**Background**

A contractor cleans pavements, park paths and campuses. It runs its own machines and pays for their repairs. Drivers are scarce, and its ride-on sweepers are too heavy for paving and too wide for many paths. It wants a driverless electric street sweeper that works among pedestrians.

**Goals**

- Sweep at least 1.3 m in one pass, damping the dust with water.
- Carry 160 L of water and 150 kg of litter.
- Work 4 hours on one charge.
- Travel at 12 km/h, and climb long 12% ramps fully laden.
- Turn round in one sweep on a path 5 m wide.
- Sweep on over steps of 50 mm.
- Let one person empty it, without lifting, into the depot's trays, whose rims are 350 mm high.
- Have filters that are cleaned daily without tools, and wearing parts that the contractor's own workshop can replace.

**Constraints**

- In travel it passes between bollards 1.4 m apart. Its height is at most 1.5 m, so that people can see over it.
- Gross mass is at most 1000 kg, for the paving.
- Electrics are 48 V, charged by the depot's 50 A chargers.
- Protection is IP45, for rain and hosing down.
- Loss of power, or a press on a stop button, brings it to a halt and holds it on the ramp.
- Sweeping gear that touches a person or a post gives way at no more than 150 N and stops the machine.
- Volume is 150 machines a year. The price aim is €70,000, with at most €150,000 of tooling for the whole machine.
- The maker is a sheet-metal and welding shop that assembles small electric vehicles. Injection moulds for parts longer than 500 mm are beyond its means, and two fitters build each machine.

---

## What the ramp, the path and the tray ask for

I budget 590 kg empty. With 160 kg of water and 150 kg of litter that makes 900 kg, or 2.2 kN a wheel.

- **Ramp:** 8,830 N × (0.119 + 0.02 rolling) = 1,230 N. On a 245 mm wheel radius that is 301 N m in all.
- **Energy:** fan 1.8 kW (35 A), brushes and traction 0.3 kW each, controls and released brakes 0.5 kW (21 A at 24 V), 2.9 kW together at full load. Four hours take 11.6 kWh.
- **Emptying:** the litter must leave above 350 mm and behind the chassis.

## Choosing the layout

| Question | Chosen | Rejected, and why |
|---|---|---|
| Pick-up | Two side brushes, floor nozzle, fan | A roller throwing into a low bin: the bin would take the battery's place and need a lift to clear the tray |
| Steering | Both axles, about 30° | Front axle only: the outer brush needs a path 6.8 m wide |
| Drive | Four hub motors, 75 N m each on the ramp | Two of the same motors: 150 N m each, against 90 rated |
| Emptying | The whole body tips backward | Lift-out bins: six at 25 kg. Tipping the hopper alone: the roof must open, and the tank still covers the battery |

With both axles steering, the turning centre lies 600 / tan 30° = 1.04 m from the middle. The outer brush then sweeps a radius of 2.2 m.

The height limit sets the stack. The battery lies between the axles up to 393 mm, a flat tank fills 500 to 772, the hopper 806 to 1220, and the roof ends near 1362.

## Frames and corners

The chassis is 40 x 40 x 4 tube. Suppose its two lower rails alone carried 900 kg spread between the axles. Each would take 662 N m. At the nut hole in mid-span the section modulus is 5.1 cm³, so the stress is 130 MPa, against a yield of 235. The upper rails and side plates share the load, so the real stress is lower. Bumps of 1.9 g and the fatigue of the welds are still to be calculated for the whole frame.

Each corner has two wishbones and a coil-over damper, so that all four driven wheels keep their grip. One wishbone plate serves all eight places. Flanged polymer bushes on chromed tubes take the wear and can be renewed.

## Brushes that give way

Each arm carries a 560 mm brush 395 mm from its swing post. A link and level bars lower it by 120 mm. A slot lets it float 40 mm upward.

The swing actuator stands on a preloaded spring strut with a trip switch. The preload is 14 N/mm × 36 mm = 504 N on a 64 mm lever. Lowered at the working angle, the head stands about 294 mm to the side of its post. Pushed straight back, it yields at 504 × 64 / 294 = 110 N.

## Nozzle and air

The hood is 560 mm wide, more than the lane of about 0.42 m between the brushes. It slides on two 20 mm rods and floats on two slotted lugs. Skids with 30° ramps lift it over steps.

The 360 mm impeller has a tip speed of 68 m/s at 3600 rpm. I expect 20 m/s in the 136 mm bore, an estimate still to be tested.

Two filter cartridges, each inside a leaf screen, hang in the hopper. One star knob frees each, and it comes out through the open tail gate.

## What each axis needs and has

| Axis | Needs | Has |
|---|---|---|
| Wheel | 75 N m | 90 rated, 200 peak |
| Steering rack | 2 × 0.7 × 2.2 kN × 95 / 110 = 2.7 kN standing, laden, straight (95 mm friction arm, estimated); more near full lock | 2.5 kN rated, 4 peak |
| Arm swing | Hold 14 × 71 = 994 N with the strut pushed 35 mm | 1500 N |
| Arm lift | 150 N × 108 / 40 = 405 N with the link level (15 kg arm, estimated) | 1500 N |
| Brush | 100 N × 0.4 × 0.28 m = 11 N m (assumed load) | 18 N m |
| Nozzle lift | About 150 N (15 kg, estimated) | 1500 N |
| Body tip | 1.4 kN m for water and litter, about as much for the body | 6.0 kN m at the start, 4.4 at the end |
| Tail gate | About 13 N m | 60 N m |

The controller opens the gate before the body is steep. Litter sliding against it would press with 1470 × sin 46° × 0.2 m = 211 N m.

## Pieces, materials and processes

| Family | Material | Process, and what it asks |
|---|---|---|
| Chassis and body frames | S235 tube and plate | Sawn, laser cut, MIG welded, powder coated; hinge bores finished after welding |
| Wishbones, knuckles, links | S355 plate | Laser cut, welded |
| Flanks, nose panels, roof | ASA, 5 and 6 mm | Formed over a plug, routed; openings cut afterwards |
| Windows | PC, about 4 mm | Formed or draped, routed |
| Sensor covers, plinths, caps | ASA, mostly 3 mm | Injection moulded; draft, even walls |
| Side, rear and front boxes | DC01, 1.5 mm | Laser cut, folded |
| Hopper, fan case, impeller | 5052 | Laser cut, folded, welded; impeller balanced |
| Arms, nozzle hood | S235, 3 mm | Laser cut, rolled or folded, welded |
| Tail gate | DC01 and S235 | Laser cut, folded, welded |
| Tank | HDPE, 5.5 mm | Rotomoulded; ribs, and foam cushions for its length tolerance |
| Ducts | Stainless 304 tube | Sawn |
| Brake discs | Stainless 420 | Laser cut, hardened, ground |
| Drive hubs | 6061-T6 | Turned, broached |

Price and tooling settle the skin. A flank is 1.67 m long, far beyond the 500 mm mould limit. Hand-laid glass fibre needs little tooling, but it costs hours on each of eight large panels, 150 times a year. Formed sheet needs one plug a shape. Only small parts get injection moulds.

I buy the motors, racks, actuators, battery, inverters, lidars, cameras, brushes, wheels and filters.

## Power, stopping, cables and hoses

The battery holds 51.2 V × 215 Ah = 11.0 kWh. It feeds the drives through an isolator, a 300 A fuse and a contactor in a sealed box behind the right hatch.

The stop button acts on a safety relay. The relay drops the contactor, cuts the traction torque and cuts the calipers' supply, so that their springs close them.

Cables and hoses to the body pass beside the tipping hinge with a slack loop. Those to the brushes follow the level bars, whose ends keep their distance.

## Building and servicing

1. Weld and coat the chassis, then fit electrics, battery and racks.
2. Hang the corners, arms and nozzle, then close the rear.
3. Weld and coat the body frame, build up the body aside and lower it onto hinges and buffers.
4. Hang the panels and roof, then fit the front cover, side boxes and wheels.

Two fitters need a hoist for the 100 kg battery and the body; their hours are still to be timed.

For work on the battery the body tips fully and a prop swings up under its sill. Once the prop leaves its rest, a switch blocks lowering.

## Check against the brief

| Target | Verdict |
|---|---|
| Sweep 1.3 m | Met: 1.53 m. How well the two jets damp the dust is to be tested |
| 160 L, 150 kg | Water met, but the jets use 1 L/min, so it lasts 2 h 40 min. Four hours need a refill, or jets of 0.33 L/min: would the contractor take a refill? Litter missed by volume: about 90 L fit below the chute's mouth, so 150 kg would have to weigh 1.7 kg/L, and leaves fill the hopper early. The hopper's top, chute and filters, the hose's rear end, the fan, and the flanks' louvred edge, roof and rear lidar round them, must rise by 0.13 m: 0.89 × 0.54 × 0.13 m = 62 L more, or about 152 L. That just takes 150 kg at 1 kg/L if the hopper fills level, which is to be tested. For lighter litter, does the contractor accept more trips to the tray? |
| 4 hours | Missed on the power budget: 11.0 / 2.9 = 3.8 h. The fan must run slower, if the suction allows it, or the battery must hold over 11.6 kWh; to be tested |
| 12 km/h | Met: 14.6 km/h at the motors' speed |
| 12% ramp | Met: 75 of 90 N m |
| 5 m path | Met: about 4.5 m |
| 50 mm steps | To be tested. The nozzle rises 72 mm; the brushes float 40 and their bristles must bend for the rest |
| Tray rim 350 mm, no lifting | Height met: the gate swings past at 414 mm, and the lip stands at 493. Whether wet leaves slide out at 46° is to be tested |
| Filters and wearing parts | Met for filters, brushes, skirts and polymer bushes. The nozzle's skids and ball bushings wear too. Welded and glued in they would take longer to renew, so two M6 screws hold each skid, and circlips hold the bushings |
| 1.4 m bollards | Met: 1.19 m with the arms swung in |
| Height 1.5 m | Met as drawn: 1.36 m. The taller hopper makes it 1362 + 130 = 1492 mm, only 8 under the limit; to be measured |
| 1000 kg | Not shown: 900 kg is a budget. The sum of the pieces may come 40 kg higher, and the taller hopper, second arm joints and any larger battery add to it; to be summed before release, then weighed |
| 48 V, 50 A charger | Met: about 4.3 h a charge |
| IP45 | To be tested. Water can enter the body by the louvres, and the pump there has no IP rating yet: it needs one, or a cover |
| Halt and hold | Met: the ramp needs 257 N m, and four brakes give 320 each |
| Yield at 150 N | Missed. It holds for a push straight back at the working angle, 110 N, but not with the arms swung fully in, about 300 N, and a push along the arm toward its post doesn't turn it at all. Each arm needs a second sprung joint with a trip switch, one that gives along the arm until the machine has stopped, so that the head yields below 150 N from every side; whether it finds room beside the lift actuator is still to be checked. The model below has neither this joint nor the taller hopper, and it can't be released without them |
| €70,000, €150,000 tooling | Not costed. Formed panels, the shared wishbone and folded sheet serve it, but parts, hours and tools must be priced before release |

Weak spots that stay open:

- The arm's give suits 3 km/h, so the controller slows the machine to that near people and posts. Either the lidars are proved fit for this, or it must always sweep at 3 km/h.
- Steering at a standstill draws on the rack's peak force, so the controller turns the wheels only while they roll. The rack's maker must say how long it bears the peak.
- A step under one skid puts an estimated 750 N on a ball bush rated 1370 N static. The shock at sweeping speed must be worked out, and may ask for larger bushings.

design.py (build123d, millimetres) builds the pieces and their assembly, and ends with product, the parts list, where each made piece names the folder of its shop programs. Its other words: bodies: what moves as one, the first standing still; joins: how the copies of a body hold; joints: a tree, each at 0 in the pose drawn; stops: copies that meet at the end of a range; loops: pins that close a linkage; followers: pushed along until they touch; rolls: how it runs on the floor; springs: their two ends; cables: drawn only; order: each copy with the way it comes from, and how far; show: about six seconds of the product at work; along: threaded on before the wire is fixed; carries: the load of its use; yearly: how many are made in a year; spec: the ratings, loads, sizes and flows of such a product; drives: what moves each axis; tools: tool points with their payload. Part 1 of 6:

FILE: design.py
"""Driverless street sweeper. X forward, Y left, Z up; the origin is on the floor midway between the axles."""
import functools
import math
from contextlib import contextmanager

from build123d import *
from build123d.topology import SkipClean


# ---------------------------------------------------------------- sizes: running gear
AXLE_X, WHEEL_Y, WHEEL_R, TYRE_W, RIM_R, TRIM_R, SPOKE_R, SPOKE_W = 600, 510, 245, 145, 152, (128, 172), (103, 162), 76
SPOKE_ANGLE, VALVE_ANGLE, SPOKE_H, CENTRE_RING = {"front": 60, "rear": 20}, 225, 11, (140, 60)
STUDS, WHEEL_SEAT_Y, TRIM_Y, COVER_SEAT_Y = [(50, 0), (0, 50), (-50, 0), (0, -50)], 540, 582, 578  # 12 inch rim, 4 x M12 on 100
PIVOT_Y, KINGPIN_Y, LOWER_Z, UPPER_Z, WISHBONE_T, PIVOT_SPAN, WHEEL_TRAVEL = 252, 430, 170, 335, 12, 140.4, (-5, 11)
BALL_REACH, ROD_END_REACH, EAR_T, WEB_Y, BRAKE_Y, BRAKE_R, BRAKE_T, BRAKE_PILOT, BRAKE_SCREW_R = 30, 22, 12, 446, 470, 100, 4.5, 84, 51
MOTOR_SCREWS, CALIPER_SCREWS, BALL_SCREWS = [(x, z) for x in (-24, 24) for z in (-22, 22)], [(62, -30), (62, 30)], [(-16, -28), (16, -28)]
STEER_ARM, STEER_Y, STEER_Z, RACK_END_Y, RACK_TRAVEL, RACK_FOOT = 110, 400, 224, 250, 52, 90
TIE_Z, TIE_L = STEER_Z + EAR_T + ROD_END_REACH, STEER_Y - RACK_END_Y
CLEVIS_D, CLEVIS_W, LUG_T, LUG_H = 10, 22, 8, 26
DAMPER_TOP, DAMPER_FOOT, SPRING_SEATS = (277, 400), (378, LOWER_Z + WISHBONE_T / 2 + LUG_H), (48, 168)
DAMPER_L = math.dist(DAMPER_TOP, DAMPER_FOOT)
BRACKET_LEGS, BRACKET_T, BRACKET_H, BRACKET_SCREWS, CORNER_T = (80, 40), 8, 44, [(x, y) for x in (24, 60) for y in (-10, 10)], 8
PIN_D, SLEEVE_D, BUSH_D, BUSH_L, SLEEVES, PIVOT_WALL, SHIM = 16, 28, 18, 17, {"Long": PIVOT_SPAN, "Mid": 73.4, "Short": 38}, 1.8, 1
SHORT_FORK = SLEEVES["Short"] + 2 * SHIM + LUG_T  # between the middles of two lugs that take a short pivot tube
# tube, rod, fork width, lug, pin, case length, rod length, motor
ACTUATORS = {"Small": (38, 20, CLEVIS_W, LUG_T, CLEVIS_D, 150, 150, 36), "Lift": (32, 16, 15, LUG_T, CLEVIS_D, 140, 135, 0), "Tip": (56, 32, 36, 12, PIN_D, 490, 490, 60)}

# ---------------------------------------------------------------- sizes: chassis
TUBE, TUBE_WALL, RAIL_Y, TOP_Z, CHASSIS_END, BAY_X = 40, 4, 200, 400, 868, 430
INNER_Y, OUTER_Y, FLOOR_Z, DECK_Z, END_X = RAIL_Y - TUBE / 2, RAIL_Y + TUBE / 2, LOWER_Z - TUBE / 2, TOP_Z + TUBE / 2, CHASSIS_END - TUBE / 2
GAP_LOW, GAP_HIGH, SIDE_Y, TIE_X, PLATE, MOUNT_T, COVER = LOWER_Z + TUBE / 2, TOP_Z - TUBE / 2, OUTER_Y - TUBE_WALL, 670, 4, 5, 1.5
RIVET_NUTS = {5: (7, 4.5, 11), 6: (9, 5, 13), 8: (11, 6, 16)}  # hole, plain length, length
M5_NUT_HOLE, M6_NUT_HOLE, M8_NUT_HOLE = (hole for hole, *_ in RIVET_NUTS.values())
BATTERY, BATTERY_SCREWS, BATTERY_CAN = (770, 300, 235), [(x, y) for x in (-300, 0, 300) for y in (-164, 164)], [(-240, 30), (-240, 70)]
MODULE_Z, MODULE_X, MODULE_SIZE, BRUSH_DRIVE_X, BUFFER_X, CABLE_PORTS = 285, (70, 245), (160, 130), 550, 600, [(362, 345), (-205, 239)]
MODULE_SCREWS = [(u * (MODULE_SIZE[0] / 2 - 10), v * (MODULE_SIZE[1] / 2 - 7)) for u in (-1, 1) for v in (-1, 1)]
SWITCH_X, SWITCH_Z, SWITCH_SCREWS, SAFETY_RELAY = (-50, 2, 54, 106), (239, 331), [(-34, 0), (34, 0)], (-295, 345)
SWITCHGEAR = {**{name: (x, SWITCH_Z[1]) for name, x in zip(("Isolator", "Main fuse", "Contactor", "Drive fuses"), SWITCH_X)},
              **{name: (SWITCH_X[k], SWITCH_Z[0]) for name, k in (("Charge relay", 0), ("Charge fuse", 1), ("Auxiliary fuses", 3))}}
SWITCH_HOLES = [(x + v, z + u) for x, z in SWITCHGEAR.values() for u, v in SWITCH_SCREWS]
POWER_BOX, POWER_BOX_Y, POWER_RIM, INLET_Y, OUTLET_Y, OUTLET_Z = (-92, 160, GAP_LOW + 2, GAP_HIGH - 2), -346, (6, 18), -242, (-296, -328), (-16, 16)
POWER_LID_SCREWS = [(x, z) for x in (-70, 34, 138) for z in (POWER_BOX[2] - 11, POWER_BOX[3] + 11)]
# the way that each gland faces along X, its place (y, z) and its size
GLANDS = [*((-1, (INLET_Y, z), "Large") for z in SWITCH_Z), (-1, (INLET_Y, MODULE_Z), "Small"),
          *((1, (y, z + rise), size) for z, size in zip(SWITCH_Z, ("Small", "Large")) for y in OUTLET_Y for rise in OUTLET_Z)]
BOX_SCREWS, BOX_TAB_X, REAR_BOX_SCREW, DECK_PORTS = (-300, 0, 300), 365, -790, [(484, -140), (484, 140)]
BOX_Y, BOX_HALF, BOX_CREASE, BOX_TOP, BOX_WING, BOX_LAMP, BOX_FACET = 442, 204, 430, (154, 418, 532), (345, 326), (314, 296), (18, -7)
HATCH, LOCK = [(-136, 313, 4), (139, 313, 4), (139, 417, 4), (15, 417, 8), (-45, 392, 8), (-136, 392, 4)], (-97, 358)
REAR_HALF, REAR_SIDE, REAR_LAMP, REAR_HATCH, REAR_SONAR = 255, (-795, 290), (370, 299), (104, 175, 273), (233, 392)
REAR_BEVEL, REAR_CHEEK = (14, 12), (-690, -780, 325)
REAR_LID_NOTCH, LID_BOSS = (-745, 248), (16, 4)
SOCKET_Z, SOCKET_DEPTH, SOCKET_T, HATCH_MAGNET = 232, 10, 6, (127, 365)
SOCKET_SCREWS, MAGNETS = [(u, v) for u in (-24, 24) for v in (-24, 24)], [(-80, SOCKET_Z), (80, SOCKET_Z)]
HITCH_L, HITCH_W, HITCH_Z, HITCH_SCREW, HITCH_PIN_X = 56, 160, (364, 412), 50, 32
COVER_TOP, COVER_SKIRT_Z, COVER_FLARE, NOSE_BOX, NOSE_SEAM_Z = [(1008, 232), (1066, 130)], 414, 28, (955, 1080, 100, 222), 292
COVER_SEAM, COVER_SEAM_RUN, COVER_SEAM_TURN, COVER_SEAM_W = 29, 28, (57, 33), 1.6  # it is a slit that stops short of each edge

# ---------------------------------------------------------------- sizes: sweeping gear
POST, POST_TOP_Z, ARM_ANGLE, ARM_L = (925, 205), 392, 45, 395
POST_LOW_Z, TONGUE_X, TONGUE_SCREWS = POST_TOP_Z - PIVOT_SPAN - 2 * SHIM, 1045, (985, 1030)
ARM_HALF, ARM_T, ARM_LOW, ARM_ROOT, ARM_ROOT_Z, ARM_TOP_Z, ARM_RAMP, HEAD_R, HEAD_BLEND = 40, 3, 300, 28, 372, 395, (120, 190), 132, 120
# The arm hangs on a link and a level bar, which lower it by 120 with 3 degrees of tilt, and by 45 more as the bristles wear
LINK_ROOT, LINK_END, LEVEL_ROOT, LEVEL_END, LINK_Y, LEVEL_T, LEVEL_R = (46, 238), (124, 313), (46, 278), (124, 355), 4, 3, 11
LINK_L, LEVEL_L, LINK_SIDE = math.dist(LINK_ROOT, LINK_END), math.dist(LEVEL_ROOT, LEVEL_END), (SLEEVES["Short"] + LUG_T + 0.6) / 2
CRANK_R, CRANK_SLOT, CRANK_FORK, LIFT_FOOT_X, HEAD_FLOOR_Z, ARM_TOP_START, ARM_NOTCH = 40, 16, 44, 345, 324, 80, (-50, 11, -6, 24)
LINK_HOLE, LIFT_STROKE, BRUSH_DOWN = PIN_D + 0.25, (-51, 0), -40  # at work the bristles are bent by up to 20
LEVER_R, LEVER_ANGLE, LEVER_Z, SWING_L, SWING_STROKE = 65, -80, 280, 245, (-33, 11)  # the arm swings 30 degrees in and 10 out
STRUT_GIVE, STRUT_LANDS, STRUT_SPRING, STRUT_FOOT, STRUT_SCREWS = (20, 48), 35, (-229, -94), 37, [(-121, 0), (-61, 0)]
HEAD_T, HEAD_SCREW_R, CAP_Z, CAP_R, CAP_SCREWS, JET_ANGLE, JET_Z = 8, 100, 467, (55, 37), (-64, -98), -18, 335
JET_DIP = 45  # at work the fan of water meets the road 50 ahead of the bristles
CAP_DUCT = ((-20, 44), (-108, 34), -117)
RING_R, RING_D, RING_Z, RING_FROM, RING_SPAN = 147, 36, 370, -85, 225
BRUSH_R, BRUSH_Z, BRUSH_DISC_R, HUB_Z, HUB_D, HUB_T, HUB_L, HUB_SCREW_R, SHAFT_D, KEY_W = 280, 120, 122, 292, 120, 10, 28, 45, 20, 6
GEAR_SCREW_R, FAN_SCREW_R, HUB_PILOT = 25, 70, (40, 3)
HOOD_BACK, HOOD_FRONT, HOOD_Z, HOOD_T, HOOD_LIP, SKIRT_Z, SKIRT_T, SKIRT_GAP = (686, 92), (888, 280), 148, 3, 122, 131, 5, 4
NOZZLE_D, NOZZLE_DROP, NOZZLE_STROKE, FLOAT_H, FLOAT_T = 140, 72, 90, 102, 6
GUIDE, GUIDE_D, GUIDE_Z, GUIDE_SLEEVE, GUIDE_L, BALL_BUSH = (898, 90), 20, 166, (212, 42, 6), 310, (32, 45)
GUIDE_CLIP = (33.7, 1.3, 1.2, 4)  # groove, its width, the clip's thickness, how deep the bushing stands in the sleeve
NOZZLE_RAM_X, NOZZLE_RAM_Z, PAD_T, PAD_WING, NOZZLE_TOP, DUCT_FOOT = 1000, 440, 8, (872, 914), 370, 250
SKID_Y, SKID_T, SKID_SOLE, SKID_GAP, SKID_NOSE, SKID_ANGLE, CASTOR_X, CASTOR_R = 286, 6, (775, 825), 10, 72, 30, 797, 30  # gap and nose are heights over the road at work
SKID_FOOT, SKID_SCREWS = 54, (18, 42)  # measured inward from the skid
# length, screws
SKIRTS = {"Rear": (2 * HOOD_BACK[1] - 4, (-70, 0, 70)), "Side": (round(math.dist(HOOD_BACK, HOOD_FRONT)) - 4, (-90, 0, 90))}

# ---------------------------------------------------------------- sizes: inside the body
TIP, TIP_RANGE, RAM_FOOT, RAM_HEAD = (-700, 456), 46, (-130, 222), (-250, 744)
PROP, PROP_L, PROP_W, PROP_T, PROP_HEEL, PROP_ANGLE, PROP_REST = (15, 453), 537, 24, 10, 29, 120, 445
PROP_CUP, PROP_SWITCH, PROP_SWITCH_SCREWS = (-55, 36, 18), (530, RAIL_Y - PROP_T / 2 - 5), [(-12, -24), (12, -24)]
BAR, BAR_WALL, FRAME_Y, SILL_Z, WAIST_Z, HEADER_Z, FRAME_REAR, FRAME_FRONT = 30, 3, 290, 470, 806, 1115, -900, 735
FRAME_IN, FRAME_OUT, SILL_TOP = FRAME_Y - BAR / 2, FRAME_Y + BAR / 2, SILL_Z + BAR
STATIONS, SILL_ENDS, REAR_POST_X, DUCT_SCREW_X = (-660, -20, 540), (-716, 700), FRAME_REAR + BAR / 2, (668, 688)
TANK, TANK_R, TANK_WALL, TANK_OUTLET, TANK_VENT, TANK_INLET = (-660, 635, 257, 500, 772), 30, 5.5, (580, -130), (580, 130), (-150, 720)
TANK_GAUGE, TANK_DRAIN, TANK_CUSHION, TANK_GAP, CUSHION_Z, OVERFLOW_D = (580, 200), (585, -120), 20, 15, 555, 25
TANK_RIBS, TANK_RIB, TANK_BEARERS = range(-500, 501, 200), (32, 12, 8), (-400, -200, 200, 360)
HOPPER_REAR, HOPPER_FRONT, HOPPER_HALF, HOPPER_TOP, HOPPER_T, HOPPER_KNEE, HOPPER_SCREWS = -930, -40, 270, 1220, 2, (1090, -600), (-520, -220)
MOUTH, HOSE_Z, HOSE_BEND, DUCT_TOP = (266, WAIST_Z + HOPPER_T, 1048), 900, 220, 640
DIP_L = TANK[4] - TANK[3] - 10
CHUTE_L, CHUTE_ANGLE, CHUTE_STAY, FOAM, FOAM_GAP = 520, 22, (-480, -400), 6, 4
FAN_X, FAN_R, FAN_EYE, FAN_DECK_T, FAN_SCREWS, BLADES, BLADE_H = 225, 180, 200, 4, (60, 390), 8, 55
BLADE_TABS, SHAKER_X, SHAKER_SCREWS, SHAKER_PORT = {"disc": (110, 135), "shroud": (128, 153)}, -96, (-40, 40), 31
FAN_GUARD, AIR_HOOD, AIR_HOOD_SCREWS = (226, 272), (-165, 345, 185, 1280), [(x, y) for x in (-100, 290) for y in (-201, 201)]
PLENUM, PLENUM_PORT, VACUUM_X = (-150, 1034), (-140, -52, 170), -40
FILTER_Y, FILTER_Z, FILTER_D, FILTER_BORE, FILTER_L, FILTER_NECK, BASKET_D, HANGER_X = 168, 1122, 150, 100, 416, (110, 15), 166, -592
CLEAT_W, CLEAT_T, STAY_T, CLEAT_LEG, CLEAT_PAD, CLEAT_SLOTS = 40, 3, 6, 36, 4, {"Long": (166, 192), "Short": (138, 148), "Tail": (82, 108)}
# the upper cleats stand aside, so that a driver passes the header rail to the lower ones
CLEATS = {WAIST_Z: (-800, -350, -120, 490, 712), HEADER_Z: (-765, -385, -85, 525, 682)}
TAIL_CLEATS, TAIL_CLEAT_W, SPOUT_SCREW_Z, FLAP_SCREW_Z = [(-865, WAIST_Z - BAR / 2), (REAR_POST_X, HEADER_Z - BAR / 2)], 18, 845, (1020, 1056)
CROSSBAR_Z, CROSSBAR_T, CROSSBAR_POST, COWL_SCREWS, PLINTH_SCREW = 1208, 10, (FRAME_FRONT - BAR / 2, 200), (160, 310, 376), 78
BRIDGE_Z, BRIDGE_SCREW, PILLAR_SEAT, ROOF_HOLE = 1163, 18, 52, 16
COMPUTER, MODEM, SOUNDER, PUMP, SUPPLY, BOARD, BOARD_SIZE, SHELF_SCREW_Y = (130, 185), (345, 185), (470, 185), (430, -185), (285, -185), (115, -185), (180, 80), 230
BOARD_SCREWS = [(x * (BOARD_SIZE[0] / 2 - 5), y * (BOARD_SIZE[1] / 2 - 5)) for x in (-1, 0, 1) for y in (-1, 1)]
BOARD_COVER, BOARD_COVER_SCREWS, BOARD_LED, BOARD_ROW, BOARD_SLOT = (100, 50, 20, 45), [(0, -62), (0, 62)], (30, -12), 31, (164, 16)
BOARD_LOADS = ("pump", "shaker", "sounder", "left signal", "right signal", "left reverse", "right reverse", "front ring", "rear ring", "head lamp", "left dash", "right dash")
BOARD_PLUGS = {**{name: (12 * (k - 6 + (k > 5)), BOARD_ROW) for k, name in enumerate(BOARD_LOADS)},
               **{name: (x, -BOARD_ROW) for name, x in (("supply", -68), ("safety relay", -30), ("level", 24), ("CAN", 60))}}
SHELF_FEET = {"Computer": (COMPUTER, 108), "Modem": (MODEM, 68), "Logic supply": (SUPPLY, 60), "Pump": (PUMP, 55), "Sounder": (SOUNDER, 34)}
SHELF_NUTS = [*((x + way * half, y) for (x, y), half in SHELF_FEET.values() for way in (-1, 1)), *((BOARD[0] + x, BOARD[1] + y) for x, y in BOARD_COVER_SCREWS)]

# ---------------------------------------------------------------- sizes: body skin
PANEL, ROOF_WALL, PANE = 5, 6, 4
SEAM_X, SEAM_GAP = 672, 2
KEEL_Z, SHOULDER_Z, BROW_Z, NOSE_CHINE_Z = 450, 1118, 1158, 615
BAND_LOW, BAND_HIGH, LAP = 798, 1092, 14
ROOF_FRONT, ROOF_REAR, ROOF_CROWN, ROOF_LOW = 670, -1006, 20, 1126
# x, half width, chine height, half width at the keel, belly, lean of the shoulder
HULL = [(-1040, 401, 773, 336, 10, 0.35), (-730, 452, 738, 346, 16, 0.35), (-520, 474, 712, 342, 18, 0.35), (-300, 485, 686, 335, 18, 0.34), (0, 490, 650, 328, 12, 0.32),
        (300, 490, 621, 324, 4, 0.36), (513, 486, 616, 320, 1, 0.5), (672, 480, 615, 317, 0, 0.72), (720, 477, 615, 316, 0, 0.8)]
ROOF_LINE = [(-1040, 1093), (-960, 1150), (-883, 1202), (-790, 1254), (-720, 1281), (-600, 1301), (-440, 1320), (-250, 1337), (0, 1352), (200, 1356), (300, 1350), (400, 1327),
             (513, 1289), (653, 1238), (720, 1212)]
FLANK_TOP = [(671, 1162), (570, 1207, 900), (440, 1256, 900), (295, 1298, 150), (20, 1301, 3000), (-298, 1280, 30), (-543, 1153, 30), (-970, 1141, 20), (-998, 1122)]
SIDE_WINDOW = [(275, BAND_LOW, 15), (50, 1035, 15), (50, BAND_HIGH, 8)]
MARKER = [(-311, 906), (-109, 893), (-86, 869), (-291, 882)]
TAIL_SEAM, CHINE_SEAM, KEEL_SEAM = (-987, 945), (140, 633), (455, KEEL_Z)
LOUVRE_X, LOUVRE_Z, LOUVRE_L, LOUVRE_H, LOUVRE_PITCH, LOUVRE_RISE, LOUVRE_SHIFT = -77, 1178, 82, 8, 101, 17, 5
DASH_X, DASH_Z, DASH_L, DASH_H, DASH_PITCH = 91, 1071, 116, 12, 139
SONAR_D, SONAR_FRONT, SONAR_REAR, WEEP_D, WEEP_HOLES = 20, (409, 598), (-141, 610), 6, [(420, 548), (555, 548)]
# the nose at its chine, from the seam to the middle: x, y
NOSE = [(560, 484), (630, 482), (690, 479), (745, 472), (798, 458), (842, 430), (870, 382), (886, 300), (898, 160), (904, 0)]
NOSE_RAKE, NOSE_TUCK, BROW_SLOPE = 0.25, (0.3, 0.66), 0.7
DISPLAY_W, DISPLAY_H, DISPLAY_Z, STRIP_HALF, STRIP_Z = 350, 220, 925, 428, 1068
ROOF_SCREWS, ROOF_TAIL = [(-864, 350), (605, 320)], [(-986, 330), (-991, 250), (-996, 120)]
POCKET_X, POCKET_L, POCKET_W, POCKET_FLOOR = -480, 90, 170, 1262
LIDAR_FRONT, LIDAR_REAR, PLINTH_Z, PLINTH_FRONT, LIDAR_D, LIDAR_BODY, LIDAR_SCREW_R = 657, -839, 1273, 818, 150, 90, 56
DUCT_X, DUCT_D, DUCT_WALL, DUCT_SEAM, STEP_X, STEP_GAP = 775, 150, 2, 471, 812, 90
TAIL_CHINE, TAIL_FOOT, TAIL_TOP, TAIL_LEAN, TAIL_T, TAIL_RECESS = (-968, 762), (-725, 498), 1124, 4.3, 2, (899, 917, 1035, 1053, 28)
FLAP_HALF, FLAP_LOW, FLAP_HIGH, GATE_TOP, RECESS_END, TAIL_SILL, LAMP_PANEL_LOW = 283, 793, 968, 1067, (365, 387), 789.5, 1076
FLAP_HINGE, FLAP_RANGE, FLAP_SHAFT, FLAP_LEVER, FLAP_RAM_FOOT, FLAP_RAM_Y, FLAP_PIN = (-970, 1061), 90, 16, (58, -38), (-740, 1045), 340, (6, 326)
TAIL_LAMP_Z, TAIL_LAMPS, TAIL_PAD = 1098, {"White": 266, "Amber": 108}, (287, 397, 793, 884)
COWL_TOP, COWL_SPLIT, COWL_WALL, BOND = 1186, 116, 3, 0.15
DRAFT = 1  # the upright walls of the sensor bar lean by it
BAR_LOW, BAR_CREASE, BAR_TOP, BAR_REAR, BAR_FRONT = COWL_TOP + 1, 1212, 1234, ROOF_FRONT + 2, [(60, 818), (400, 783)]
POD, POD_ANGLE, POD_LOW, POD_PLAN = (802, 503), 45, 1161, [(-84, 48), (38, 48, 30), (60, 26, 30)]
POD_BEVEL, POD_VENT, BAR_BLEND, PLINTH_BLEND, PLINTH_FACET = 11, (-50, 16), 90, 200, (3, 4, 2)
POD_PAD, POD_ARM = -104, (-88, 40)
PLINTH_REAR, CAMERA_NOTCH, REAR_PLINTH = 578, (25, 1251), [(-765, PLINTH_Z), (-937, PLINTH_Z), (-1007, 1229), (-1009, ROOF_LOW + 2)]

# ---------------------------------------------------------------- features
X, Y, Z = Vector(1, 0, 0), Vector(0, 1, 0), Vector(0, 0, 1)
CUT, KEEP = Mode.SUBTRACT, Mode.INTERSECT
SIDES = (("left", 1), ("right", -1))


def polar(radius, angle, about=(0, 0)):
    return about[0] + radius * math.cos(math.radians(angle)), about[1] + radius * math.sin(math.radians(angle))


def circle_of(radius, count, first=0):
    return [polar(radius, first + 360 * k / count) for k in range(count)]


def rect(u0, u1, v0, v1, r=0):
    return [(u0, v0, r), (u1, v0, r), (u1, v1, r), (u0, v1, r)]


def both_halves(half):
    """A half outline and its image across the first axis."""
    return [*half, *((u, -v, *r) for u, v, *r in reversed(half) if v)]


def outline(points):
    """A face from corners (u, v) or (u, v, radius)."""
    spots, corners, edges = [Vector(*p[:2]) for p in points], [], []
    for k, here in enumerate(spots):
        radius = points[k][2] if len(points[k]) > 2 else 0
        back, on = (spots[k - 1] - here).normalized(), (spots[(k + 1) % len(spots)] - here).normalized()
        half = math.radians(back.get_angle(on)) / 2
        reach = radius / math.tan(half)
        corners.append((here + back * reach, here + (back + on).normalized() * (radius / math.sin(half) - radius), here + on * reach) if radius else (here,))
    for corner, following in zip(corners, corners[1:] + corners[:1]):
        if len(corner) == 3:
            edges.append(Edge.make_three_point_arc(*corner))
        if (following[0] - corner[-1]).length > 1e-6:
            edges.append(Edge.make_line(corner[-1], following[0]))
    return Face(Wire(edges))


def disc(d, at=(0, 0)):
    return Face(Wire.make_circle(d / 2, Plane((*at, 0))))


def across(axis, level):
    """The sketch plane across an axis: (y, z) across x, (x, z) across y, (x, y) across z."""
    return {"x": Plane.YZ.offset(level), "y": Plane.XZ.offset(-level), "z": Plane.XY.offset(level)}[axis]


def slab(axis, start, end, *sketches, mode=Mode.ADD):
    """Extrudes sketches (faces or lists of corners) along an axis."""
    faces = [across(axis, start) * (s if isinstance(s, Face) else outline(s)) for s in sketches]
    extrude(faces, amount=end - start, dir={"x": X, "y": Y, "z": Z}[axis], mode=mode)


def rod(axis, start, end, d, *spots, mode=Mode.ADD):
    slab(axis, start, end, *(disc(d, spot) for spot in spots or [(0, 0)]), mode=mode)


def bore(axis, start, end, d, *spots):
    rod(axis, start, end, d, *spots, mode=CUT)


def drill(place, d, depth, above=1):
    """A hole into the face that place stands on."""
    extrude(place * Pos(0, 0, above) * disc(d), amount=depth + above, dir=-Plane(place).z_dir, mode=CUT)


def turned(*profile, mode=Mode.ADD):
    """Revolves corners (radius, z) about Z."""
    revolve(Plane.XZ * outline(profile), Axis.Z, mode=mode)


def tube(axis, start, end, size, wall, spot=(0, 0), height=None):
    """A length of box section."""
    u, v = size / 2, (height or size) / 2
    slab(axis, start, end, Pos(*spot) * outline(rect(-u, u, -v, v, wall)).make_holes([outline(rect(wall - u, u - wall, wall - v, v - wall)).outer_wire()]))


def pipe(axis, start, end, d, wall, spot=(0, 0)):
    rod(axis, start, end, d, spot)
    bore(axis, start, end, d - 2 * wall, spot)


def slot(u0, u1, width):
    r = width / 2
    return outline(rect(u0 - r, u1 + r, -r, r, r))


def hexagon(across_flats):
    return circle_of(across_flats / math.sqrt(3), 6)


def tiers(*levels, mode=Mode.ADD):
    """A faceted body through (z, corners) levels."""
    loft([Plane.XY.offset(z) * outline(corners) for z, corners in levels], ruled=True, mode=mode)


def inset(corners, by):
    """An anticlockwise outline moved inward."""
    spots, moved = [Vector(*p[:2]) for p in corners], []
    for k, here in enumerate(spots):
        a, b = (Z.cross(v).normalized() for v in (here - spots[k - 1], spots[(k + 1) % len(spots)] - here))
        moved.append(tuple(here + (a + b) * (by / (1 + a.dot(b))))[:2])
    return moved


def shrunk(corners, by):
    """An anticlockwise outline moved inward, with the blends of its outer corners."""
    return [(*spot, *(r - by for r in corner[2:])) for spot, corner in zip(inset(corners, by), corners)]


def at(spot, up=Z, along=None):
    """A place whose Z points along up and whose X points along along."""
    up = Vector(up).normalized()
    along = Vector(along) if along is not None else X if abs(up.X) < 0.9 else Y
    return Plane(Vector(spot), along - up * along.dot(up), up).location


def smooth(rows, x):
    """The values at x on a smooth curve through rows (x, value, ...)."""
    def slope(k, i):
        a, b, c = rows[max(k - 1, 0)], rows[k], rows[min(k + 1, len(rows) - 1)]
        if a is b or b is c:
            return (c[i] - a[i]) / (c[0] - a[0])
        return ((b[i] - a[i]) * (c[0] - b[0]) / (b[0] - a[0]) + (c[i] - b[i]) * (b[0] - a[0]) / (c[0] - b[0])) / (c[0] - a[0])
    k = max([0, *(k for k, row in enumerate(rows[:-1]) if row[0] <= x)])
    step = rows[k + 1][0] - rows[k][0]
    t = (x - rows[k][0]) / step
    return [(1 + 2 * t) * (1 - t) ** 2 * rows[k][i] + t * (1 - t) ** 2 * step * slope(k, i) + t * t * (3 - 2 * t) * rows[k + 1][i] + t * t * (t - 1) * step * slope(k + 1, i)
            for i in range(1, len(rows[0]))]


# ---------------------------------------------------------------- sheet metal
def folded(wall, out, *panels, radius=None, relief=0):
    """A folded sheet from its outer panels, the first of which faces out. A panel hangs by a bend on the first earlier one that shares an edge; other shared edges stay open seams."""
    radius, panels = radius or wall * (1 if wall < 3 else 1.5), [[Vector(p) for p in panel] for panel in panels]
    sides, normals = [], []
    for panel in panels:
        edges = list(zip(panel, panel[1:] + panel[:1]))
        if any(edge in known for edge in edges for known in sides) if sides else sum(a.cross(b).dot(out) for a, b in edges) < 0:
            panel.reverse()
        sides.append(list(zip(panel, panel[1:] + panel[:1])))
        normals.append(sum((a.cross(b) for a, b in sides[-1]), Vector()).normalized())

    def trim(k, spot, inward, by):
        gaps, kept = [(p - spot).dot(inward) - by for p in panels[k]], []
        for i, p in enumerate(panels[k]):
            if (gaps[i - 1] < 0) != (gaps[i] < 0):
                kept.append(p + (panels[k][i - 1] - p) * (gaps[i] / (gaps[i] - gaps[i - 1])))
            kept += [p] * (gaps[i] >= 0)
        panels[k] = [p for i, p in enumerate(kept) if (p - kept[i - 1]).length > 1e-4]

    bends, hung = [], set()
    for k in range(1, len(panels)):
        for j, a, b in [(j, a, b) for j in range(k) for a, b in sides[j] for c, d in sides[k] if (a - d).length + (b - c).length < 1e-3]:
            edge = (b - a).normalized()
            angle = math.radians(normals[j].get_angle(normals[k]))
            convex = normals[j].cross(normals[k]).dot(edge) > 0
            setback = wall * math.tan(angle / 2) + 0.3 if k in hung else (radius + wall * convex) * math.tan(angle / 2)
            trim(j, a, normals[j].cross(edge), setback)
            trim(k, a, edge.cross(normals[k]), setback)
            if k not in hung:
                bends.append((j, k, a, edge, angle, convex, setback))
            hung.add(k)
    solids = [Solid.extrude(Face(Wire.make_polygon(panel)), -normal * wall) for panel, normal in zip(panels, normals)]
    for j, k, a, edge, angle, convex, setback in bends:
        spans = [[(p - a).dot(edge) for p in panels[i] if abs((p - a).cross(edge).length - setback) < 1e-3] for i in (j, k)]
        start, end = (a + normals[j].cross(edge) * setback + edge * u for u in (max(map(min, spans)) + relief, min(map(max, spans)) - relief))
        root = Face(Wire.make_polygon([start, end, end - normals[j] * wall, start - normals[j] * wall]))
        centre = start + normals[j] * (-radius - wall if convex else radius)
        solids.append(Solid.revolve(root, math.degrees(angle), Axis(centre, edge if convex else -edge)))
    add(solids[0].fuse(*solids[1:]).clean())


def strip(wall, path, y0, y1, radius=None):
    """A strip from y0 to y1 folded along a path (x, z); the metal lies to the right of the path."""
    folded(wall, Vector(path[0][1] - path[1][1], 0, path[1][0] - path[0][0]), *([(a[0], y0, a[1]), (b[0], y0, b[1]), (b[0], y1, b[1]), (a[0], y1, a[1])] for a, b in zip(path, path[1:])), radius=radius)


def rolled(wall, start, heading, *runs):
    """The section of a rolled band: runs are a length, or (radius, degrees to the left); the metal lies to the left."""
    spot, edges, ends = Vector(*start), [], []
    side = lambda p, angle, by: p + Vector(*polar(by, angle + 90))
    for run in runs:
        ends.append((spot, side(spot, heading, wall)))
        if isinstance(run, tuple):
            radius, turn = math.copysign(*run), run[1]
            centre = side(spot, heading, radius)
            edges += [Edge.make_three_point_arc(*(side(centre, heading + turn * f, by - radius) for f in (0, 0.5, 1))) for by in (0, wall)]
            heading += turn
            spot = side(centre, heading, -radius)
        else:
            edges += [Edge.make_line(p, p + Vector(*polar(run, heading))) for p in ends[-1]]
            spot += Vector(*polar(run, heading))
    return Face(Wire.combine([*edges, Edge.make_line(*ends[0]), Edge.make_line(spot, side(spot, heading, wall))])[0])


# ---------------------------------------------------------------- the parts list
PIECES = {}
S235, S355, DC01, C45, STAINLESS = "mild steel S235", "structural steel S355", "steel DC01", "steel C45", "stainless steel 304"
SHEET_ALU, BAR_ALU = "aluminium 5052-H32", "aluminium 6061-T6"
SILVER, GRAPHITE, ONYX, BLACK, ZINC, ALU, LAMP = "#b8bbc4 paint", "#55565a paint", "#2e2e30 paint", "#161617 paint", "zinc steel", "aluminium", "#ffffff plastic"


def made(name, material, finish, kinds=("left", "right"), **more):
    """Lists a piece that the shop makes; {} in the name stands for each of its kinds."""
    for piece in map(name.format, kinds):
        PIECES[piece] = {"folder": piece.lower().replace(" ", "_"), "material": material, "finish": finish, **more}
    return lambda function: function


def bought(name, what, finish=None, grams=None, **more):
    for piece in map(name.format, ("left", "right")):
        PIECES[piece] = {"bought": what, **({"finish": finish, "grams": grams} if finish else {}), **more}
    return lambda function: function


def threads(d, axis, start, end, spots, male=False, pitch=None):
    """The threads of a bought unit."""
    pitch = pitch or {3: 0.5, 4: 0.7, 5: 0.8, 6: 1, 8: 1.25, 10: 1.5, 12: 1.75, 21: 1.814, 20: 1.5, 22: 1.5, 30: 1.5}[d]
    return [{"male": male, "d": d, "pitch": pitch, **{key: tuple(across(axis, level).from_local_coords(spot)) for key, level in (("from", start), ("to", end))}} for spot in spots]


# ---------------------------------------------------------------- lofted skins
def eased(corners, eases):
    """Points and directions along a line of corners, each blended over its ease."""
    marks = [(corners[0], (corners[1] - corners[0]).normalized())]
    for a, b, c, ease in zip(corners, corners[1:], corners[2:], eases):
        u, v = (b - a).normalized(), (c - b).normalized()
        marks += [(b - u * ease, u), (b + (v - u) * ease / 4, (u + v).normalized()), (b + v * ease, v)]
    return [*marks, (corners[-1], (corners[-1] - corners[-2]).normalized())]


def rib(section, station, depth, flat_x=None):
    """The points of a section, moved square to the skin by depth; at an end they lie in the plane flat_x."""
    points = []
    for (p, way), (ahead, _) in zip(eased(*section(station)), eased(*section(station + 1e-3))):
        run = ahead - p
        p -= way.cross(run).normalized() * depth
        points.append(p if flat_x is None else p + run * ((flat_x - p.X) / run.X))
    return points


def rib_edges(points):
    edges = [Edge.make_line(*points[:2])]
    for k in range(1, len(points) - 2, 3):
        a, middle, b, following = points[k:k + 4]
        edges += [Edge.make_bezier(a, middle * 2 - (a + b) / 2, b), Edge.make_line(b, following)]
    return edges


@functools.cache
def layer(section, stations, outer, inner):
    """The solid between two depths under a skin."""
    wires = []
    for station in stations:
        flat_x = min(p.X for p in section(station)[0]) if station in (stations[0], stations[-1]) else None
        a, b = rib(section, station, outer, flat_x), rib(section, station, inner, flat_x)[::-1]
        wires.append(Wire([*rib_edges(a), Edge.make_line(a[-1], b[0]), *rib_edges(b), Edge.make_line(b[-1], a[0])]))
    return Solid.make_loft(wires)


def flank_section(x):
    width, chine, keel, belly, lean = smooth(HULL, x)
    top, low = Vector(x, width - lean * 200, SHOULDER_Z + 200), Vector(x, keel, KEEL_Z)
    bilge = Vector(x, (width + keel) / 2 + belly, (chine + KEEL_Z) / 2)
    return [low + (low - bilge).normalized() * 25, bilge, Vector(x, width, chine), Vector(x, width, SHOULDER_Z), top], (70, 8, 6)


def wall_section(x):
    width = smooth(HULL, x)[0]
    return [Vector(x, width, BAND_LOW - 40), Vector(x, width, BAND_HIGH + 40)], ()


def roof_section(x):
    (width, *_, lean), (height,) = smooth(HULL, x), smooth(ROOF_LINE, x)
    foot, edge = (Vector(x, width - lean * (z - SHOULDER_Z), z) for z in (min(height - 60, 1100), height))
    return [foot, edge, Vector(x, 0, height + ROOF_CROWN), Vector(x, -edge.Y, edge.Z), Vector(x, -foot.Y, foot.Z)], (26, 340, 26)


def nose_point(s, z):
    """A point of the raked nose wall; s is the way round from the left side."""
    x, y = smooth(NOSE_RUN, s)
    return Vector(SEAM_X + (x - SEAM_X) * (1 - NOSE_RAKE * (z - NOSE_CHINE_Z) / (BAND_HIGH - NOSE_CHINE_Z)), y, z)


def chin_section(s):
    chine = nose_point(s, NOSE_CHINE_Z)
    keel = Vector(SEAM_X + (chine.X - SEAM_X) * NOSE_TUCK[0], chine.Y * NOSE_TUCK[1], KEEL_Z)
    return [keel + (keel - chine) * 0.08, chine, nose_point(s, BAND_LOW + 25)], (9,)


def band_section(s):
    return [nose_point(s, BAND_LOW - 40), nose_point(s, BAND_HIGH + 40)], ()


def brow_section(s, top=BROW_Z + 15):
    shoulder, rise = nose_point(s, SHOULDER_Z), top - SHOULDER_Z
    inward = (nose_point(s + 30, SHOULDER_Z) - nose_point(s - 30, SHOULDER_Z)).cross(Z).normalized()
    return [nose_point(s, BAND_HIGH - 20), shoulder, shoulder + (inward * BROW_SLOPE + Z) * rise], (6,)


def cowl_section(s):
    return brow_section(s, COWL_TOP + 12)


FLANK_RIBS = tuple(range(HULL[0][0], HULL[-1][0] + 1, 32))
ROOF_RIBS = tuple(range(HULL[0][0], HULL[-1][0] + 1, 40))
WALL_RIBS = tuple(range(-400, HULL[-1][0] + 1, 32))
NOSE_PLAN = both_halves(NOSE)
NOSE_RUN = [(sum(map(math.dist, NOSE_PLAN[:k], NOSE_PLAN[1:])), *p) for k, p in enumerate(NOSE_PLAN)]
NOSE_RIBS = tuple(NOSE_RUN[-1][0] * k / 60 for k in range(61))


def flank_y(x, z):
    """The half width of the skin."""
    corners = [p for p, _ in eased(*flank_section(x))]
    a, b = next((a, b) for a, b in zip(corners, corners[1:]) if b.Z >= z)
    return a.Y + (b.Y - a.Y) * (z - a.Z) / (b.Z - a.Z)


def on_flank(x, z, side=1, depth=0):
    """A place on the flank, Z outward."""
    normal = Vector(flank_y(x - 1, z) - flank_y(x + 1, z), 2 * side, flank_y(x, z - 1) - flank_y(x, z + 1)).normalized()
    return at(Vector(x, side * flank_y(x, z), z) - normal * depth, normal, X)


def on_roof(x, y):
    """A place on the top of the roof, Z outward."""
    def height(x, y):
        (_, edge, ridge, *_), (_, ease, _) = roof_section(x)
        return ridge.Z - ROOF_CROWN / edge.Y * (abs(y) if abs(y) > ease else (ease * ease + y * y) / (2 * ease))
    normal = Vector(height(x - 1, y) - height(x + 1, y), height(x, y - 1) - height(x, y + 1), 2).normalized()
    return at(Vector(x, y, height(x, y)) - normal * (PANEL + 1), normal, X)


def handed(part, side):
    return part if side > 0 else part.mirror(Plane.XZ)


# ---------------------------------------------------------------- pieces: formed panels
def upper_flank_trim():
    """The flank's edge and its louvres, seen from the side."""
    edge = SEAM_X - SEAM_GAP / 2
    rim = [(edge, KEEL_Z), (edge, BAND_LOW), *SIDE_WINDOW, (edge, BAND_HIGH), *FLANK_TOP, TAIL_SEAM, MARKER[0], (*MARKER[1], 8), MARKER[2], (*CHINE_SEAM, 30), KEEL_SEAM]
    louvres = [[(x, z, 3), (x + LOUVRE_L - 4, z, 3), (x + LOUVRE_L + 2, z + LOUVRE_H, 3), (x - 2, z + LOUVRE_H, 3)]
               for group in range(5) for row in range(4)
               for x, z in [(LOUVRE_X + group * LOUVRE_PITCH + row * LOUVRE_SHIFT, LOUVRE_Z - LOUVRE_H / 2 + row * LOUVRE_RISE)]]
    return outline(rim).make_holes([outline(slot).outer_wire() for slot in louvres] + [disc(SONAR_D, SONAR_FRONT).outer_wire()] + [disc(WEEP_D, spot).outer_wire() for spot in WEEP_HOLES])


def lower_flank_trim():
    seam = [(x - SEAM_GAP / 2, z - SEAM_GAP, *r) for x, z, *r in (TAIL_SEAM, MARKER[0], (*MARKER[3], 8), MARKER[2], CHINE_SEAM)]
    rim = [*seam, (KEEL_SEAM[0] - 2 * SEAM_GAP, KEEL_Z), (-735, KEEL_Z), (-728, 495, 20), (-972, 760)]
    return outline(rim).make_holes([disc(SONAR_D, SONAR_REAR).outer_wire()])


def side_window_trim():
    rim = [(SEAM_X - SEAM_GAP / 2, BAND_LOW - LAP), (SEAM_X - SEAM_GAP / 2, BAND_HIGH + LAP), (SIDE_WINDOW[2][0] - LAP, BAND_HIGH + LAP),
           (SIDE_WINDOW[1][0] - LAP, SIDE_WINDOW[1][1] - 6), (SIDE_WINDOW[0][0] - 6, BAND_LOW - LAP)]
    return outline(rim).make_holes([outline(dash(k)).outer_wire() for k in range(4)])


def dash(k, grow=0):
    x = DASH_X + k * DASH_PITCH
    return rect(x - grow, x + DASH_L + grow, DASH_Z - DASH_H / 2 - grow, DASH_Z + DASH_H / 2 + grow, 3.5 + grow)


@functools.cache
def side_panel(section, ribs, outer, inner, trim):
    with BuildPart() as panel:
        add(layer(section, ribs, outer, inner))
        slab("y", 250, 550, trim(), mode=KEEP)
    return panel.part


@made("Upper flank {}", "ASA", SILVER)
def make_upper_flank(side):
    return handed(side_panel(flank_section, FLANK_RIBS, 0, PANEL, upper_flank_trim), side)


@made("Lower flank {}", "ASA", SILVER)
def make_lower_flank(side):
    return handed(side_panel(flank_section, FLANK_RIBS, 0, PANEL, lower_flank_trim), side)


@made("Side window {}", "PC", "#141415 plastic")
def make_side_window(side):
    return handed(side_panel(wall_section, WALL_RIBS, PANEL + BOND, PANEL + PANE, side_window_trim), side)


def roof_trim():
    """The roof from above: its edge drops just inside the flanks."""
    top = outline([*FLANK_TOP, (ROOF_REAR, 0), (SEAM_X, 0)]).outer_wire()
    marks = [p for k in range(1500) if (p := top @ (k / 1500)).Y > SHOULDER_Z]
    stations = [ROOF_FRONT, *range(600, -300, -60), -298, *range(-360, -540, -60), -545, *range(-600, -961, -60), -978]
    heights = [sum(p.Y / abs(p.X - x) for p in near) / sum(1 / abs(p.X - x) for p in near) for x in stations for near in [sorted(marks, key=lambda p: abs(p.X - x))[:2]]]
    half = [(x, flank_y(x, z) - PANEL / Plane(on_flank(x, z)).z_dir.Y - 1.5) for x, z in zip(stations, heights)]
    half = [(x, y, 12 * (0 < k < len(half) - 1)) for k, (x, y) in enumerate(half)] + ROOF_TAIL
    clear = LIDAR_D / 2 - 5  # the roof lifts off over both lidars, and a hand reaches the nuts in the rear plinth
    notch = [(LIDAR_FRONT - clear, clear, clear - 2), (ROOF_FRONT, clear)]
    openings = [outline(pocket()), outline(both_halves([(LIDAR_REAR + clear, clear, clear - 2), (ROOF_REAR + 30, clear, 10)]))]
    return outline(both_halves(notch + half)).make_holes([face.outer_wire() for face in openings])


def pocket(grow=0):
    return rect(POCKET_X - POCKET_L / 2 - grow, POCKET_X + POCKET_L / 2 + grow, -POCKET_W / 2 - grow, POCKET_W / 2 + grow, 8 + grow)


def roof_body(gap=0):
    return layer(roof_section, ROOF_RIBS, PANEL + 1 - gap, PANEL + 1 + ROOF_WALL)


@made("Roof", "ASA", ONYX)
def make_roof():
    with BuildPart() as roof:
        add(roof_body())
        slab("z", ROOF_LOW, 1400, roof_trim(), mode=KEEP)
        for x, y in ROOF_SCREWS:
            for side in (1, -1):
                drill(on_roof(x, side * y), ROOF_HOLE, ROOF_WALL + 2)
    return roof.part


def duct_notch():
    half = DUCT_D / 2 + 13
    return outline([(-half, KEEL_Z - 20), (half, KEEL_Z - 20), (half, 580, 60), (-half, 580, 60)])


@made("Chin", "ASA", SILVER)
def make_chin():
    with BuildPart() as chin:
        add(layer(chin_section, NOSE_RIBS, 0, PANEL))
        slab("x", SEAM_X + SEAM_GAP / 2, 950, rect(-500, 500, KEEL_Z, BAND_LOW), mode=KEEP)
        slab("x", SEAM_X, 950, duct_notch(), mode=CUT)
    return chin.part


def display_opening(grow=0):
    return rect(-DISPLAY_W / 2 - grow, DISPLAY_W / 2 + grow, DISPLAY_Z - DISPLAY_H / 2 - grow, DISPLAY_Z + DISPLAY_H / 2 + grow, 6 + grow)


def strip_opening(grow=0):
    return rect(-STRIP_HALF - grow, STRIP_HALF + grow, STRIP_Z - DASH_H / 2 - grow, STRIP_Z + DASH_H / 2 + grow, 3.5 + grow)


@made("Front window", "PC", "#141415 plastic")
def make_front_window():
    with BuildPart() as window:
        add(layer(band_section, NOSE_RIBS, PANEL, PANEL + PANE))
        slab("x", SEAM_X + SEAM_GAP / 2, 950, rect(-500, 500, BAND_LOW - LAP, BAND_HIGH + LAP), mode=KEEP)
        slab("x", SEAM_X, 950, display_opening(), strip_opening(), mode=CUT)
    return window.part


@made("Brow", "ASA", SILVER)
def make_brow():
    with BuildPart() as brow:
        add(layer(brow_section, NOSE_RIBS, 0, PANEL))
        slab("x", SEAM_X + SEAM_GAP / 2, 950, rect(-500, 500, BAND_HIGH, BROW_Z), mode=KEEP)
    return brow.part


@made("Cowl", "ASA", "#1e1e20 paint")
def make_cowl():
    with BuildPart() as cowl:
        add(layer(cowl_section, NOSE_RIBS, 0, PANEL))
        slab("x", SEAM_X + SEAM_GAP / 2, 950, rect(-500, 500, BROW_Z + BOND, COWL_TOP), mode=KEEP)
    return cowl.part


@bought("Dash lamp {}", "LED marker bar, four lenses, white, 24 V 4 W", LAMP, 120)
def make_dash_lamp(side):
    with BuildPart() as lenses:
        add(layer(wall_section, WALL_RIBS, PANEL - 1, PANEL + PANE + 2))
        slab("y", 400, 550, *(dash(k, -0.3) for k in range(4)), mode=KEEP)
    with BuildPart() as lamp:
        add(layer(wall_section, WALL_RIBS, PANEL + PANE, PANEL + PANE + 5))
        slab("y", 400, 550, rect(DASH_X - 5, DASH_X + 3 * DASH_PITCH + DASH_L + 5, DASH_Z - 10, DASH_Z + 10), mode=KEEP)
        add(lenses.part)
    return handed(lamp.part, side)

@bought("Head lamp", "flexible LED strip in a lens profile, white, 24 V 12 W", LAMP, 180)
def make_head_lamp():
    with BuildPart() as lens:
        add(layer(band_section, NOSE_RIBS, PANEL - 1, PANEL + PANE + 2))
        slab("x", SEAM_X, 950, strip_opening(-0.3), mode=KEEP)
    with BuildPart() as lamp:
        add(layer(band_section, NOSE_RIBS, PANEL + PANE, PANEL + PANE + 5))
        slab("x", SEAM_X, 950, strip_opening(4), mode=KEEP)
        add(lens.part)
    return lamp.part


@bought("Display", "16 inch outdoor LCD with curved cover glass, 24 V 20 W", "#34373e plastic", 2200)
def make_display():
    with BuildPart() as glass:
        add(layer(band_section, NOSE_RIBS, PANEL, PANEL + PANE + 2))
        slab("x", SEAM_X, 950, display_opening(-0.5), mode=KEEP)
    with BuildPart() as display:
        add(layer(band_section, NOSE_RIBS, PANEL + PANE, PANEL + PANE + 20))
        slab("x", SEAM_X, 950, display_opening(12), mode=KEEP)
        add(glass.part)
    return display.part


@bought("Side marker {}", "smoked side marker lens with reflector", "#1b1b1d plastic", 60)
def make_side_marker(side):
    with BuildPart() as marker:
        add(layer(wall_section, WALL_RIBS, PANEL, PANEL + 3))
        slab("y", 400, 550, [(-325, 910), (-104, 897), (-72, 856), (-296, 870)], mode=KEEP)
    return handed(marker.part, side)


SEAM_TAPES = {"Rear": [(TAIL_SEAM[0] + 25, TAIL_SEAM[1] - 2), (MARKER[0][0] - 20, MARKER[0][1])], "Front": [(-55, 836), CHINE_SEAM, (410, 476)]}
for end in SEAM_TAPES:
    bought(f"{end} seam tape {{}}", "glass-fibre tape 40 wide, laid in methacrylate adhesive", "#161617 plastic", 40)


def make_seam_tape(end, side):
    """It joins the upper flank to the lower one from behind."""
    with BuildPart() as tape:
        add(layer(flank_section, FLANK_RIBS, PANEL + 0.05, PANEL + 1))
        slab("y", 250, 550, [(x, z + way * 22) for way in (1, -1) for x, z in SEAM_TAPES[end][::way]], mode=KEEP)
    return handed(tape.part, side)


@bought("Sonar", "ultrasonic range sensor 24 V, IP67", "#3a3a3d plastic", 30)
def make_sonar():
    with BuildPart() as sonar:
        rod("z", -38, 0, SONAR_D - 0.1)
        chamfer(sonar.edges().sort_by(Axis.Z)[-1], 1.5)
        bore("z", -1, 0, SONAR_D - 7)
    return sonar.part


def step_form(less=0):
    """What lies behind the wall between chin and front cover."""
    plan = [(STEP_X, 0, 0), (STEP_X, 240, 25), (770, 305, 25), (650, 338, 0), (600, 338, 0), (600, 0, 0)]
    with BuildPart() as form:
        slab("z", KEEL_Z - 60, 640, [(*p, r and r - less) for p, (*_, r) in zip(inset(plan, less), plan)])
    return form.part


@made("Step {}", "ASA", "#8d8f96 paint")
def make_step(side):
    edge = [(STEP_GAP, DUCT_SEAM + 3), (258, DUCT_SEAM + 3), (275, KEEL_Z), (400, KEEL_Z), (400, 575), (STEP_GAP, 575)]
    with BuildPart() as step:
        add(step_form())
        add(step_form(COWL_WALL), mode=CUT)
        loft([across("x", x) * outline(inset(edge, draft)) for x, draft in ((722, 1.5), (STEP_X, 0))], ruled=True, mode=KEEP)
        add(layer(chin_section, NOSE_RIBS, 0, PANEL), mode=CUT)
    return handed(min(step.solids(), key=lambda solid: solid.center().Z), side)


# ---------------------------------------------------------------- pieces: tail
def tail_point(z, depth=0):
    return TAIL_CHINE[0] - (z - TAIL_CHINE[1]) * math.tan(math.radians(TAIL_LEAN)) + depth, z


def on_tail(y, z, depth=0):
    """A place on the upright part of the tail, Z outward and X along Y."""
    x, _ = tail_point(z, depth)
    return at((x, y, z), (-math.cos(math.radians(TAIL_LEAN)), 0, -math.sin(math.radians(TAIL_LEAN))), Y)


def tail_path(top):
    low, floor_low, floor_high, high, depth = TAIL_RECESS
    return [tail_point(z, inward) for z, inward in ((low, 0), (floor_low, depth), (floor_high, depth), (high, 0)) if z < top] + [tail_point(top, depth * (top < floor_high))]


def tail_half(x, z):
    """The half width of a tail panel between the flanks."""
    return round(min(flank_y(x + shift, z + rise) for shift in (0, 3) for rise in (-2, 2)) - PANEL - 2.5)


TAIL_HALF = tail_half(*tail_point(TAIL_TOP))


@made("Lower tail panel", SHEET_ALU, "#a4a6ab paint")
def make_lower_tail_panel():
    (x0, z0), (x1, z1) = TAIL_FOOT, TAIL_CHINE
    slope = [(x0 + (x1 - x0) * k / 6, z0 + (z1 - z0) * k / 6) for k in range(6)]
    edge = [*((x, tail_half(x, z), z) for x, z in slope), (x1, TAIL_HALF, z1)]
    sill = [(x, TAIL_HALF, z) for x, z in (TAIL_CHINE, tail_point(TAIL_SILL))]
    with BuildPart() as tail:
        folded(TAIL_T, Vector(-1, 0, -1), *([*half, *((x, -y, z) for x, y, z in reversed(half))] for half in (edge, sill)))
    return tail.part


def gate_corners(place):  # the lamp band's lower corners are cut where the rim of the open gate passes
    rim, low = RECESS_END[1], TAIL_LAMP_Z - GATE_TOP
    for side in (1, -1):
        extrude(place * outline([(side * y, z) for y, z in ((rim - 16, low), (rim - 2, low - 17), (rim + 20, low - 17), (rim + 20, low))]), amount=5, both=True, mode=CUT)


@made("Upper tail panel", SHEET_ALU, "#a4a6ab paint")
def make_upper_tail_panel():
    with BuildPart() as tail:
        strip(TAIL_T, [tail_point(LAMP_PANEL_LOW), tail_point(TAIL_TOP), tail_point(TAIL_TOP, 18)], -TAIL_HALF, TAIL_HALF)
        for y in TAIL_LAMPS.values():
            for side in (1, -1):
                drill(on_tail(side * y, TAIL_LAMP_Z), 8, TAIL_T + 1)
        gate_corners(on_tail(0, TAIL_LAMP_Z))
    return tail.part


@made("Lamp mask", "acrylic", "#2b2b2d plastic")
def make_lamp_mask():
    with BuildPart() as mask:
        slab("z", 0, 3, rect(-390, 390, -25, 25, 3))
        slab("z", 0, 3, *(rect(side * y - 69, side * y + 69, -7, 7, 4) for y in TAIL_LAMPS.values() for side in (1, -1)), mode=CUT)
        gate_corners(Location())
    return mask.part


@bought("White tail lamp", "LED reversing lamp 24 V 3 W", LAMP, 40)
@bought("Amber tail lamp", "LED signal lamp, amber, 24 V 3 W", "#f0a070 plastic", 40)
def make_tail_lamp():
    with BuildPart() as lamp:
        slab("z", 0, 5, rect(-68.5, 68.5, -6.5, 6.5, 4))
    return lamp.part


@made("Tail pad", "rubber EPDM", "#38383a rubber")
def make_tail_pad():
    y0, y1, z0, z1 = TAIL_PAD
    with BuildPart() as pad:
        slab("z", 0, 3, rect((y0 - y1) / 2, (y1 - y0) / 2, (z0 - z1) / 2, (z1 - z0) / 2, 2))
    return pad.part


@made("Flap skin", DC01, "#a4a6ab paint")
def make_flap_skin():
    with BuildPart() as skin:
        strip(TAIL_T, [tail_point(FLAP_LOW), *tail_path(FLAP_HIGH)], -FLAP_HALF, FLAP_HALF)
    return skin.part


@made("Gate skin", DC01, "#a4a6ab paint")
def make_gate_skin():
    """The whole tail between sill and lamps opens; the flap skin is let into it."""
    with BuildPart() as skin:
        strip(TAIL_T, [tail_point(FLAP_LOW), *tail_path(GATE_TOP)], -TAIL_HALF, TAIL_HALF)
        extrude(on_tail(0, FLAP_HIGH, TAIL_RECESS[-1]) * outline(rect(-FLAP_HALF - 0.5, FLAP_HALF + 0.5, -0.5, 200)), amount=40, both=True, mode=CUT)
    return skin.part


@made("Recess end {}", DC01, "#a4a6ab paint")
def make_recess_end(side):
    (low, floor_low, floor_high, high, depth), (floor, rim) = TAIL_RECESS, RECESS_END
    sunk = depth - COVER * (rim - floor) / math.hypot(rim - floor, depth)
    upright = lambda y, inward, *levels: [(tail_point(z, inward)[0], y, z) for z in levels]
    crease = upright(rim, 0, low + 1.4, high - 1.4)
    with BuildPart() as end:
        folded(COVER, -X, [*crease, *upright(TAIL_HALF, 0, high - 1.4, low + 1.4)], [*crease, *upright(floor, sunk, floor_high - 1.4, floor_low + 1.4)])
    return handed(end.part, side)


@made("Flap cheek", S235, "#a4a6ab paint")
def make_flap_cheek():
    (low, floor_low, floor_high, high, depth), door, clear = TAIL_RECESS, HOPPER_REAR - FOAM_GAP - 3, TAIL_T / math.cos(math.radians(TAIL_LEAN))
    edge = [tail_point(z, inward + clear) for z, inward in ((WAIST_Z + 4, 0), (low - 4, 0), (floor_low - 4, depth), (floor_high + 2, depth), (high + 2, 0), (GATE_TOP - 2, 0))]
    x, z = FLAP_HINGE
    with BuildPart() as cheek:
        slab("y", -2, 2, [*edge, (x - 8, z + 14, 8), (x + 12, z + 14, 10), (door, MOUTH[2] + 9), (door, WAIST_Z + 4)])
        bore("y", -2, 2, FLAP_SHAFT + 0.2, FLAP_HINGE)
    return cheek.part


@made("Flap door", S235, "#a4a6ab paint")
def make_flap_door():  # open, it leaves a throat of 532 x 216
    with BuildPart() as door:
        slab("x", HOPPER_REAR - FOAM_GAP - 3, HOPPER_REAR - FOAM_GAP, rect(-FLAP_HALF - 7, FLAP_HALF + 7, MOUTH[1] - 12, MOUTH[2] + 9, 4))
    return door.part


@made("Spout", SHEET_ALU, "#a4a6ab paint")
def make_spout():
    """It bridges the gap from under the hopper's lip to the sill of the tail opening."""
    low, (ear, high), half, front = TAIL_SILL - TAIL_T, (SPOUT_SCREW_Z + way * 14 for way in (-1, 1)), FRAME_OUT + TAIL_T, FRAME_REAR - 1
    side = [tail_point(low, TAIL_T + 0.05), (front, low), (front, ear - 12), (REAR_POST_X + 13, ear), (REAR_POST_X + 13, high), tail_point(high, 8), tail_point(low + 8, 6)]
    with BuildPart() as spout:
        folded(TAIL_T, -Z, [(x, y, low) for x, y in both_halves([(side[0][0], half), (front, half)])], *([(x, y, z) for x, z in side] for y in (half, -half)))
        bore("y", -half, half, 7, (REAR_POST_X, SPOUT_SCREW_Z))
    return spout.part


FLAP_HUB = (FRAME_OUT + 11, FLAP_RAM_Y - LUG_T / 2)


@made("Flap shaft", S355, "#a4a6ab paint")
def make_flap_shaft():
    with BuildPart() as shaft:
        rod("y", -FLAP_HUB[0], FLAP_HUB[1] + LUG_T + 1, FLAP_SHAFT)
        bore("z", -FLAP_SHAFT, FLAP_SHAFT, FLAP_PIN[0], (0, FLAP_PIN[1]))
    return shaft.part


FLAP_SCREWS = [(REAR_POST_X - FLAP_HINGE[0], z - FLAP_HINGE[1]) for z in FLAP_SCREW_Z]


@made("Flap bearing", SHEET_ALU, ALU)
def make_flap_bearing():
    (x, low), _ = FLAP_SCREWS
    with BuildPart() as bearing:
        slab("y", -5, 5, [(-13, -13, 13), (18, -13, 10), (x - 15, low - 14, 10), (x + 15, low - 14, 4), (x + 15, 13, 4), (-13, 13, 13)])
        bore("y", -5, 5, FLAP_SHAFT + 2)
        bore("y", -5, 5, 6.6, *FLAP_SCREWS)
    return bearing.part


@bought("Shaft collar", "DIN 705 collar 16 x 28 x 12", "stainless steel", 38, threads=threads(6, "z", 14, FLAP_SHAFT / 2, [(0, 0)]))
def make_shaft_collar():
    with BuildPart() as collar:
        pipe("y", -6, 6, 28, (28 - FLAP_SHAFT) / 2 - 0.02)
        bore("z", 0, 14, 6)
    return collar.part


@made("Flap hub", S355, BLACK)
def make_flap_hub():
    with BuildPart() as hub:
        pipe("y", *FLAP_HUB, SLEEVE_D, (SLEEVE_D - FLAP_SHAFT - 0.1) / 2)
        bore("z", -SLEEVE_D, SLEEVE_D, FLAP_PIN[0], (0, FLAP_PIN[1]))
    return hub.part
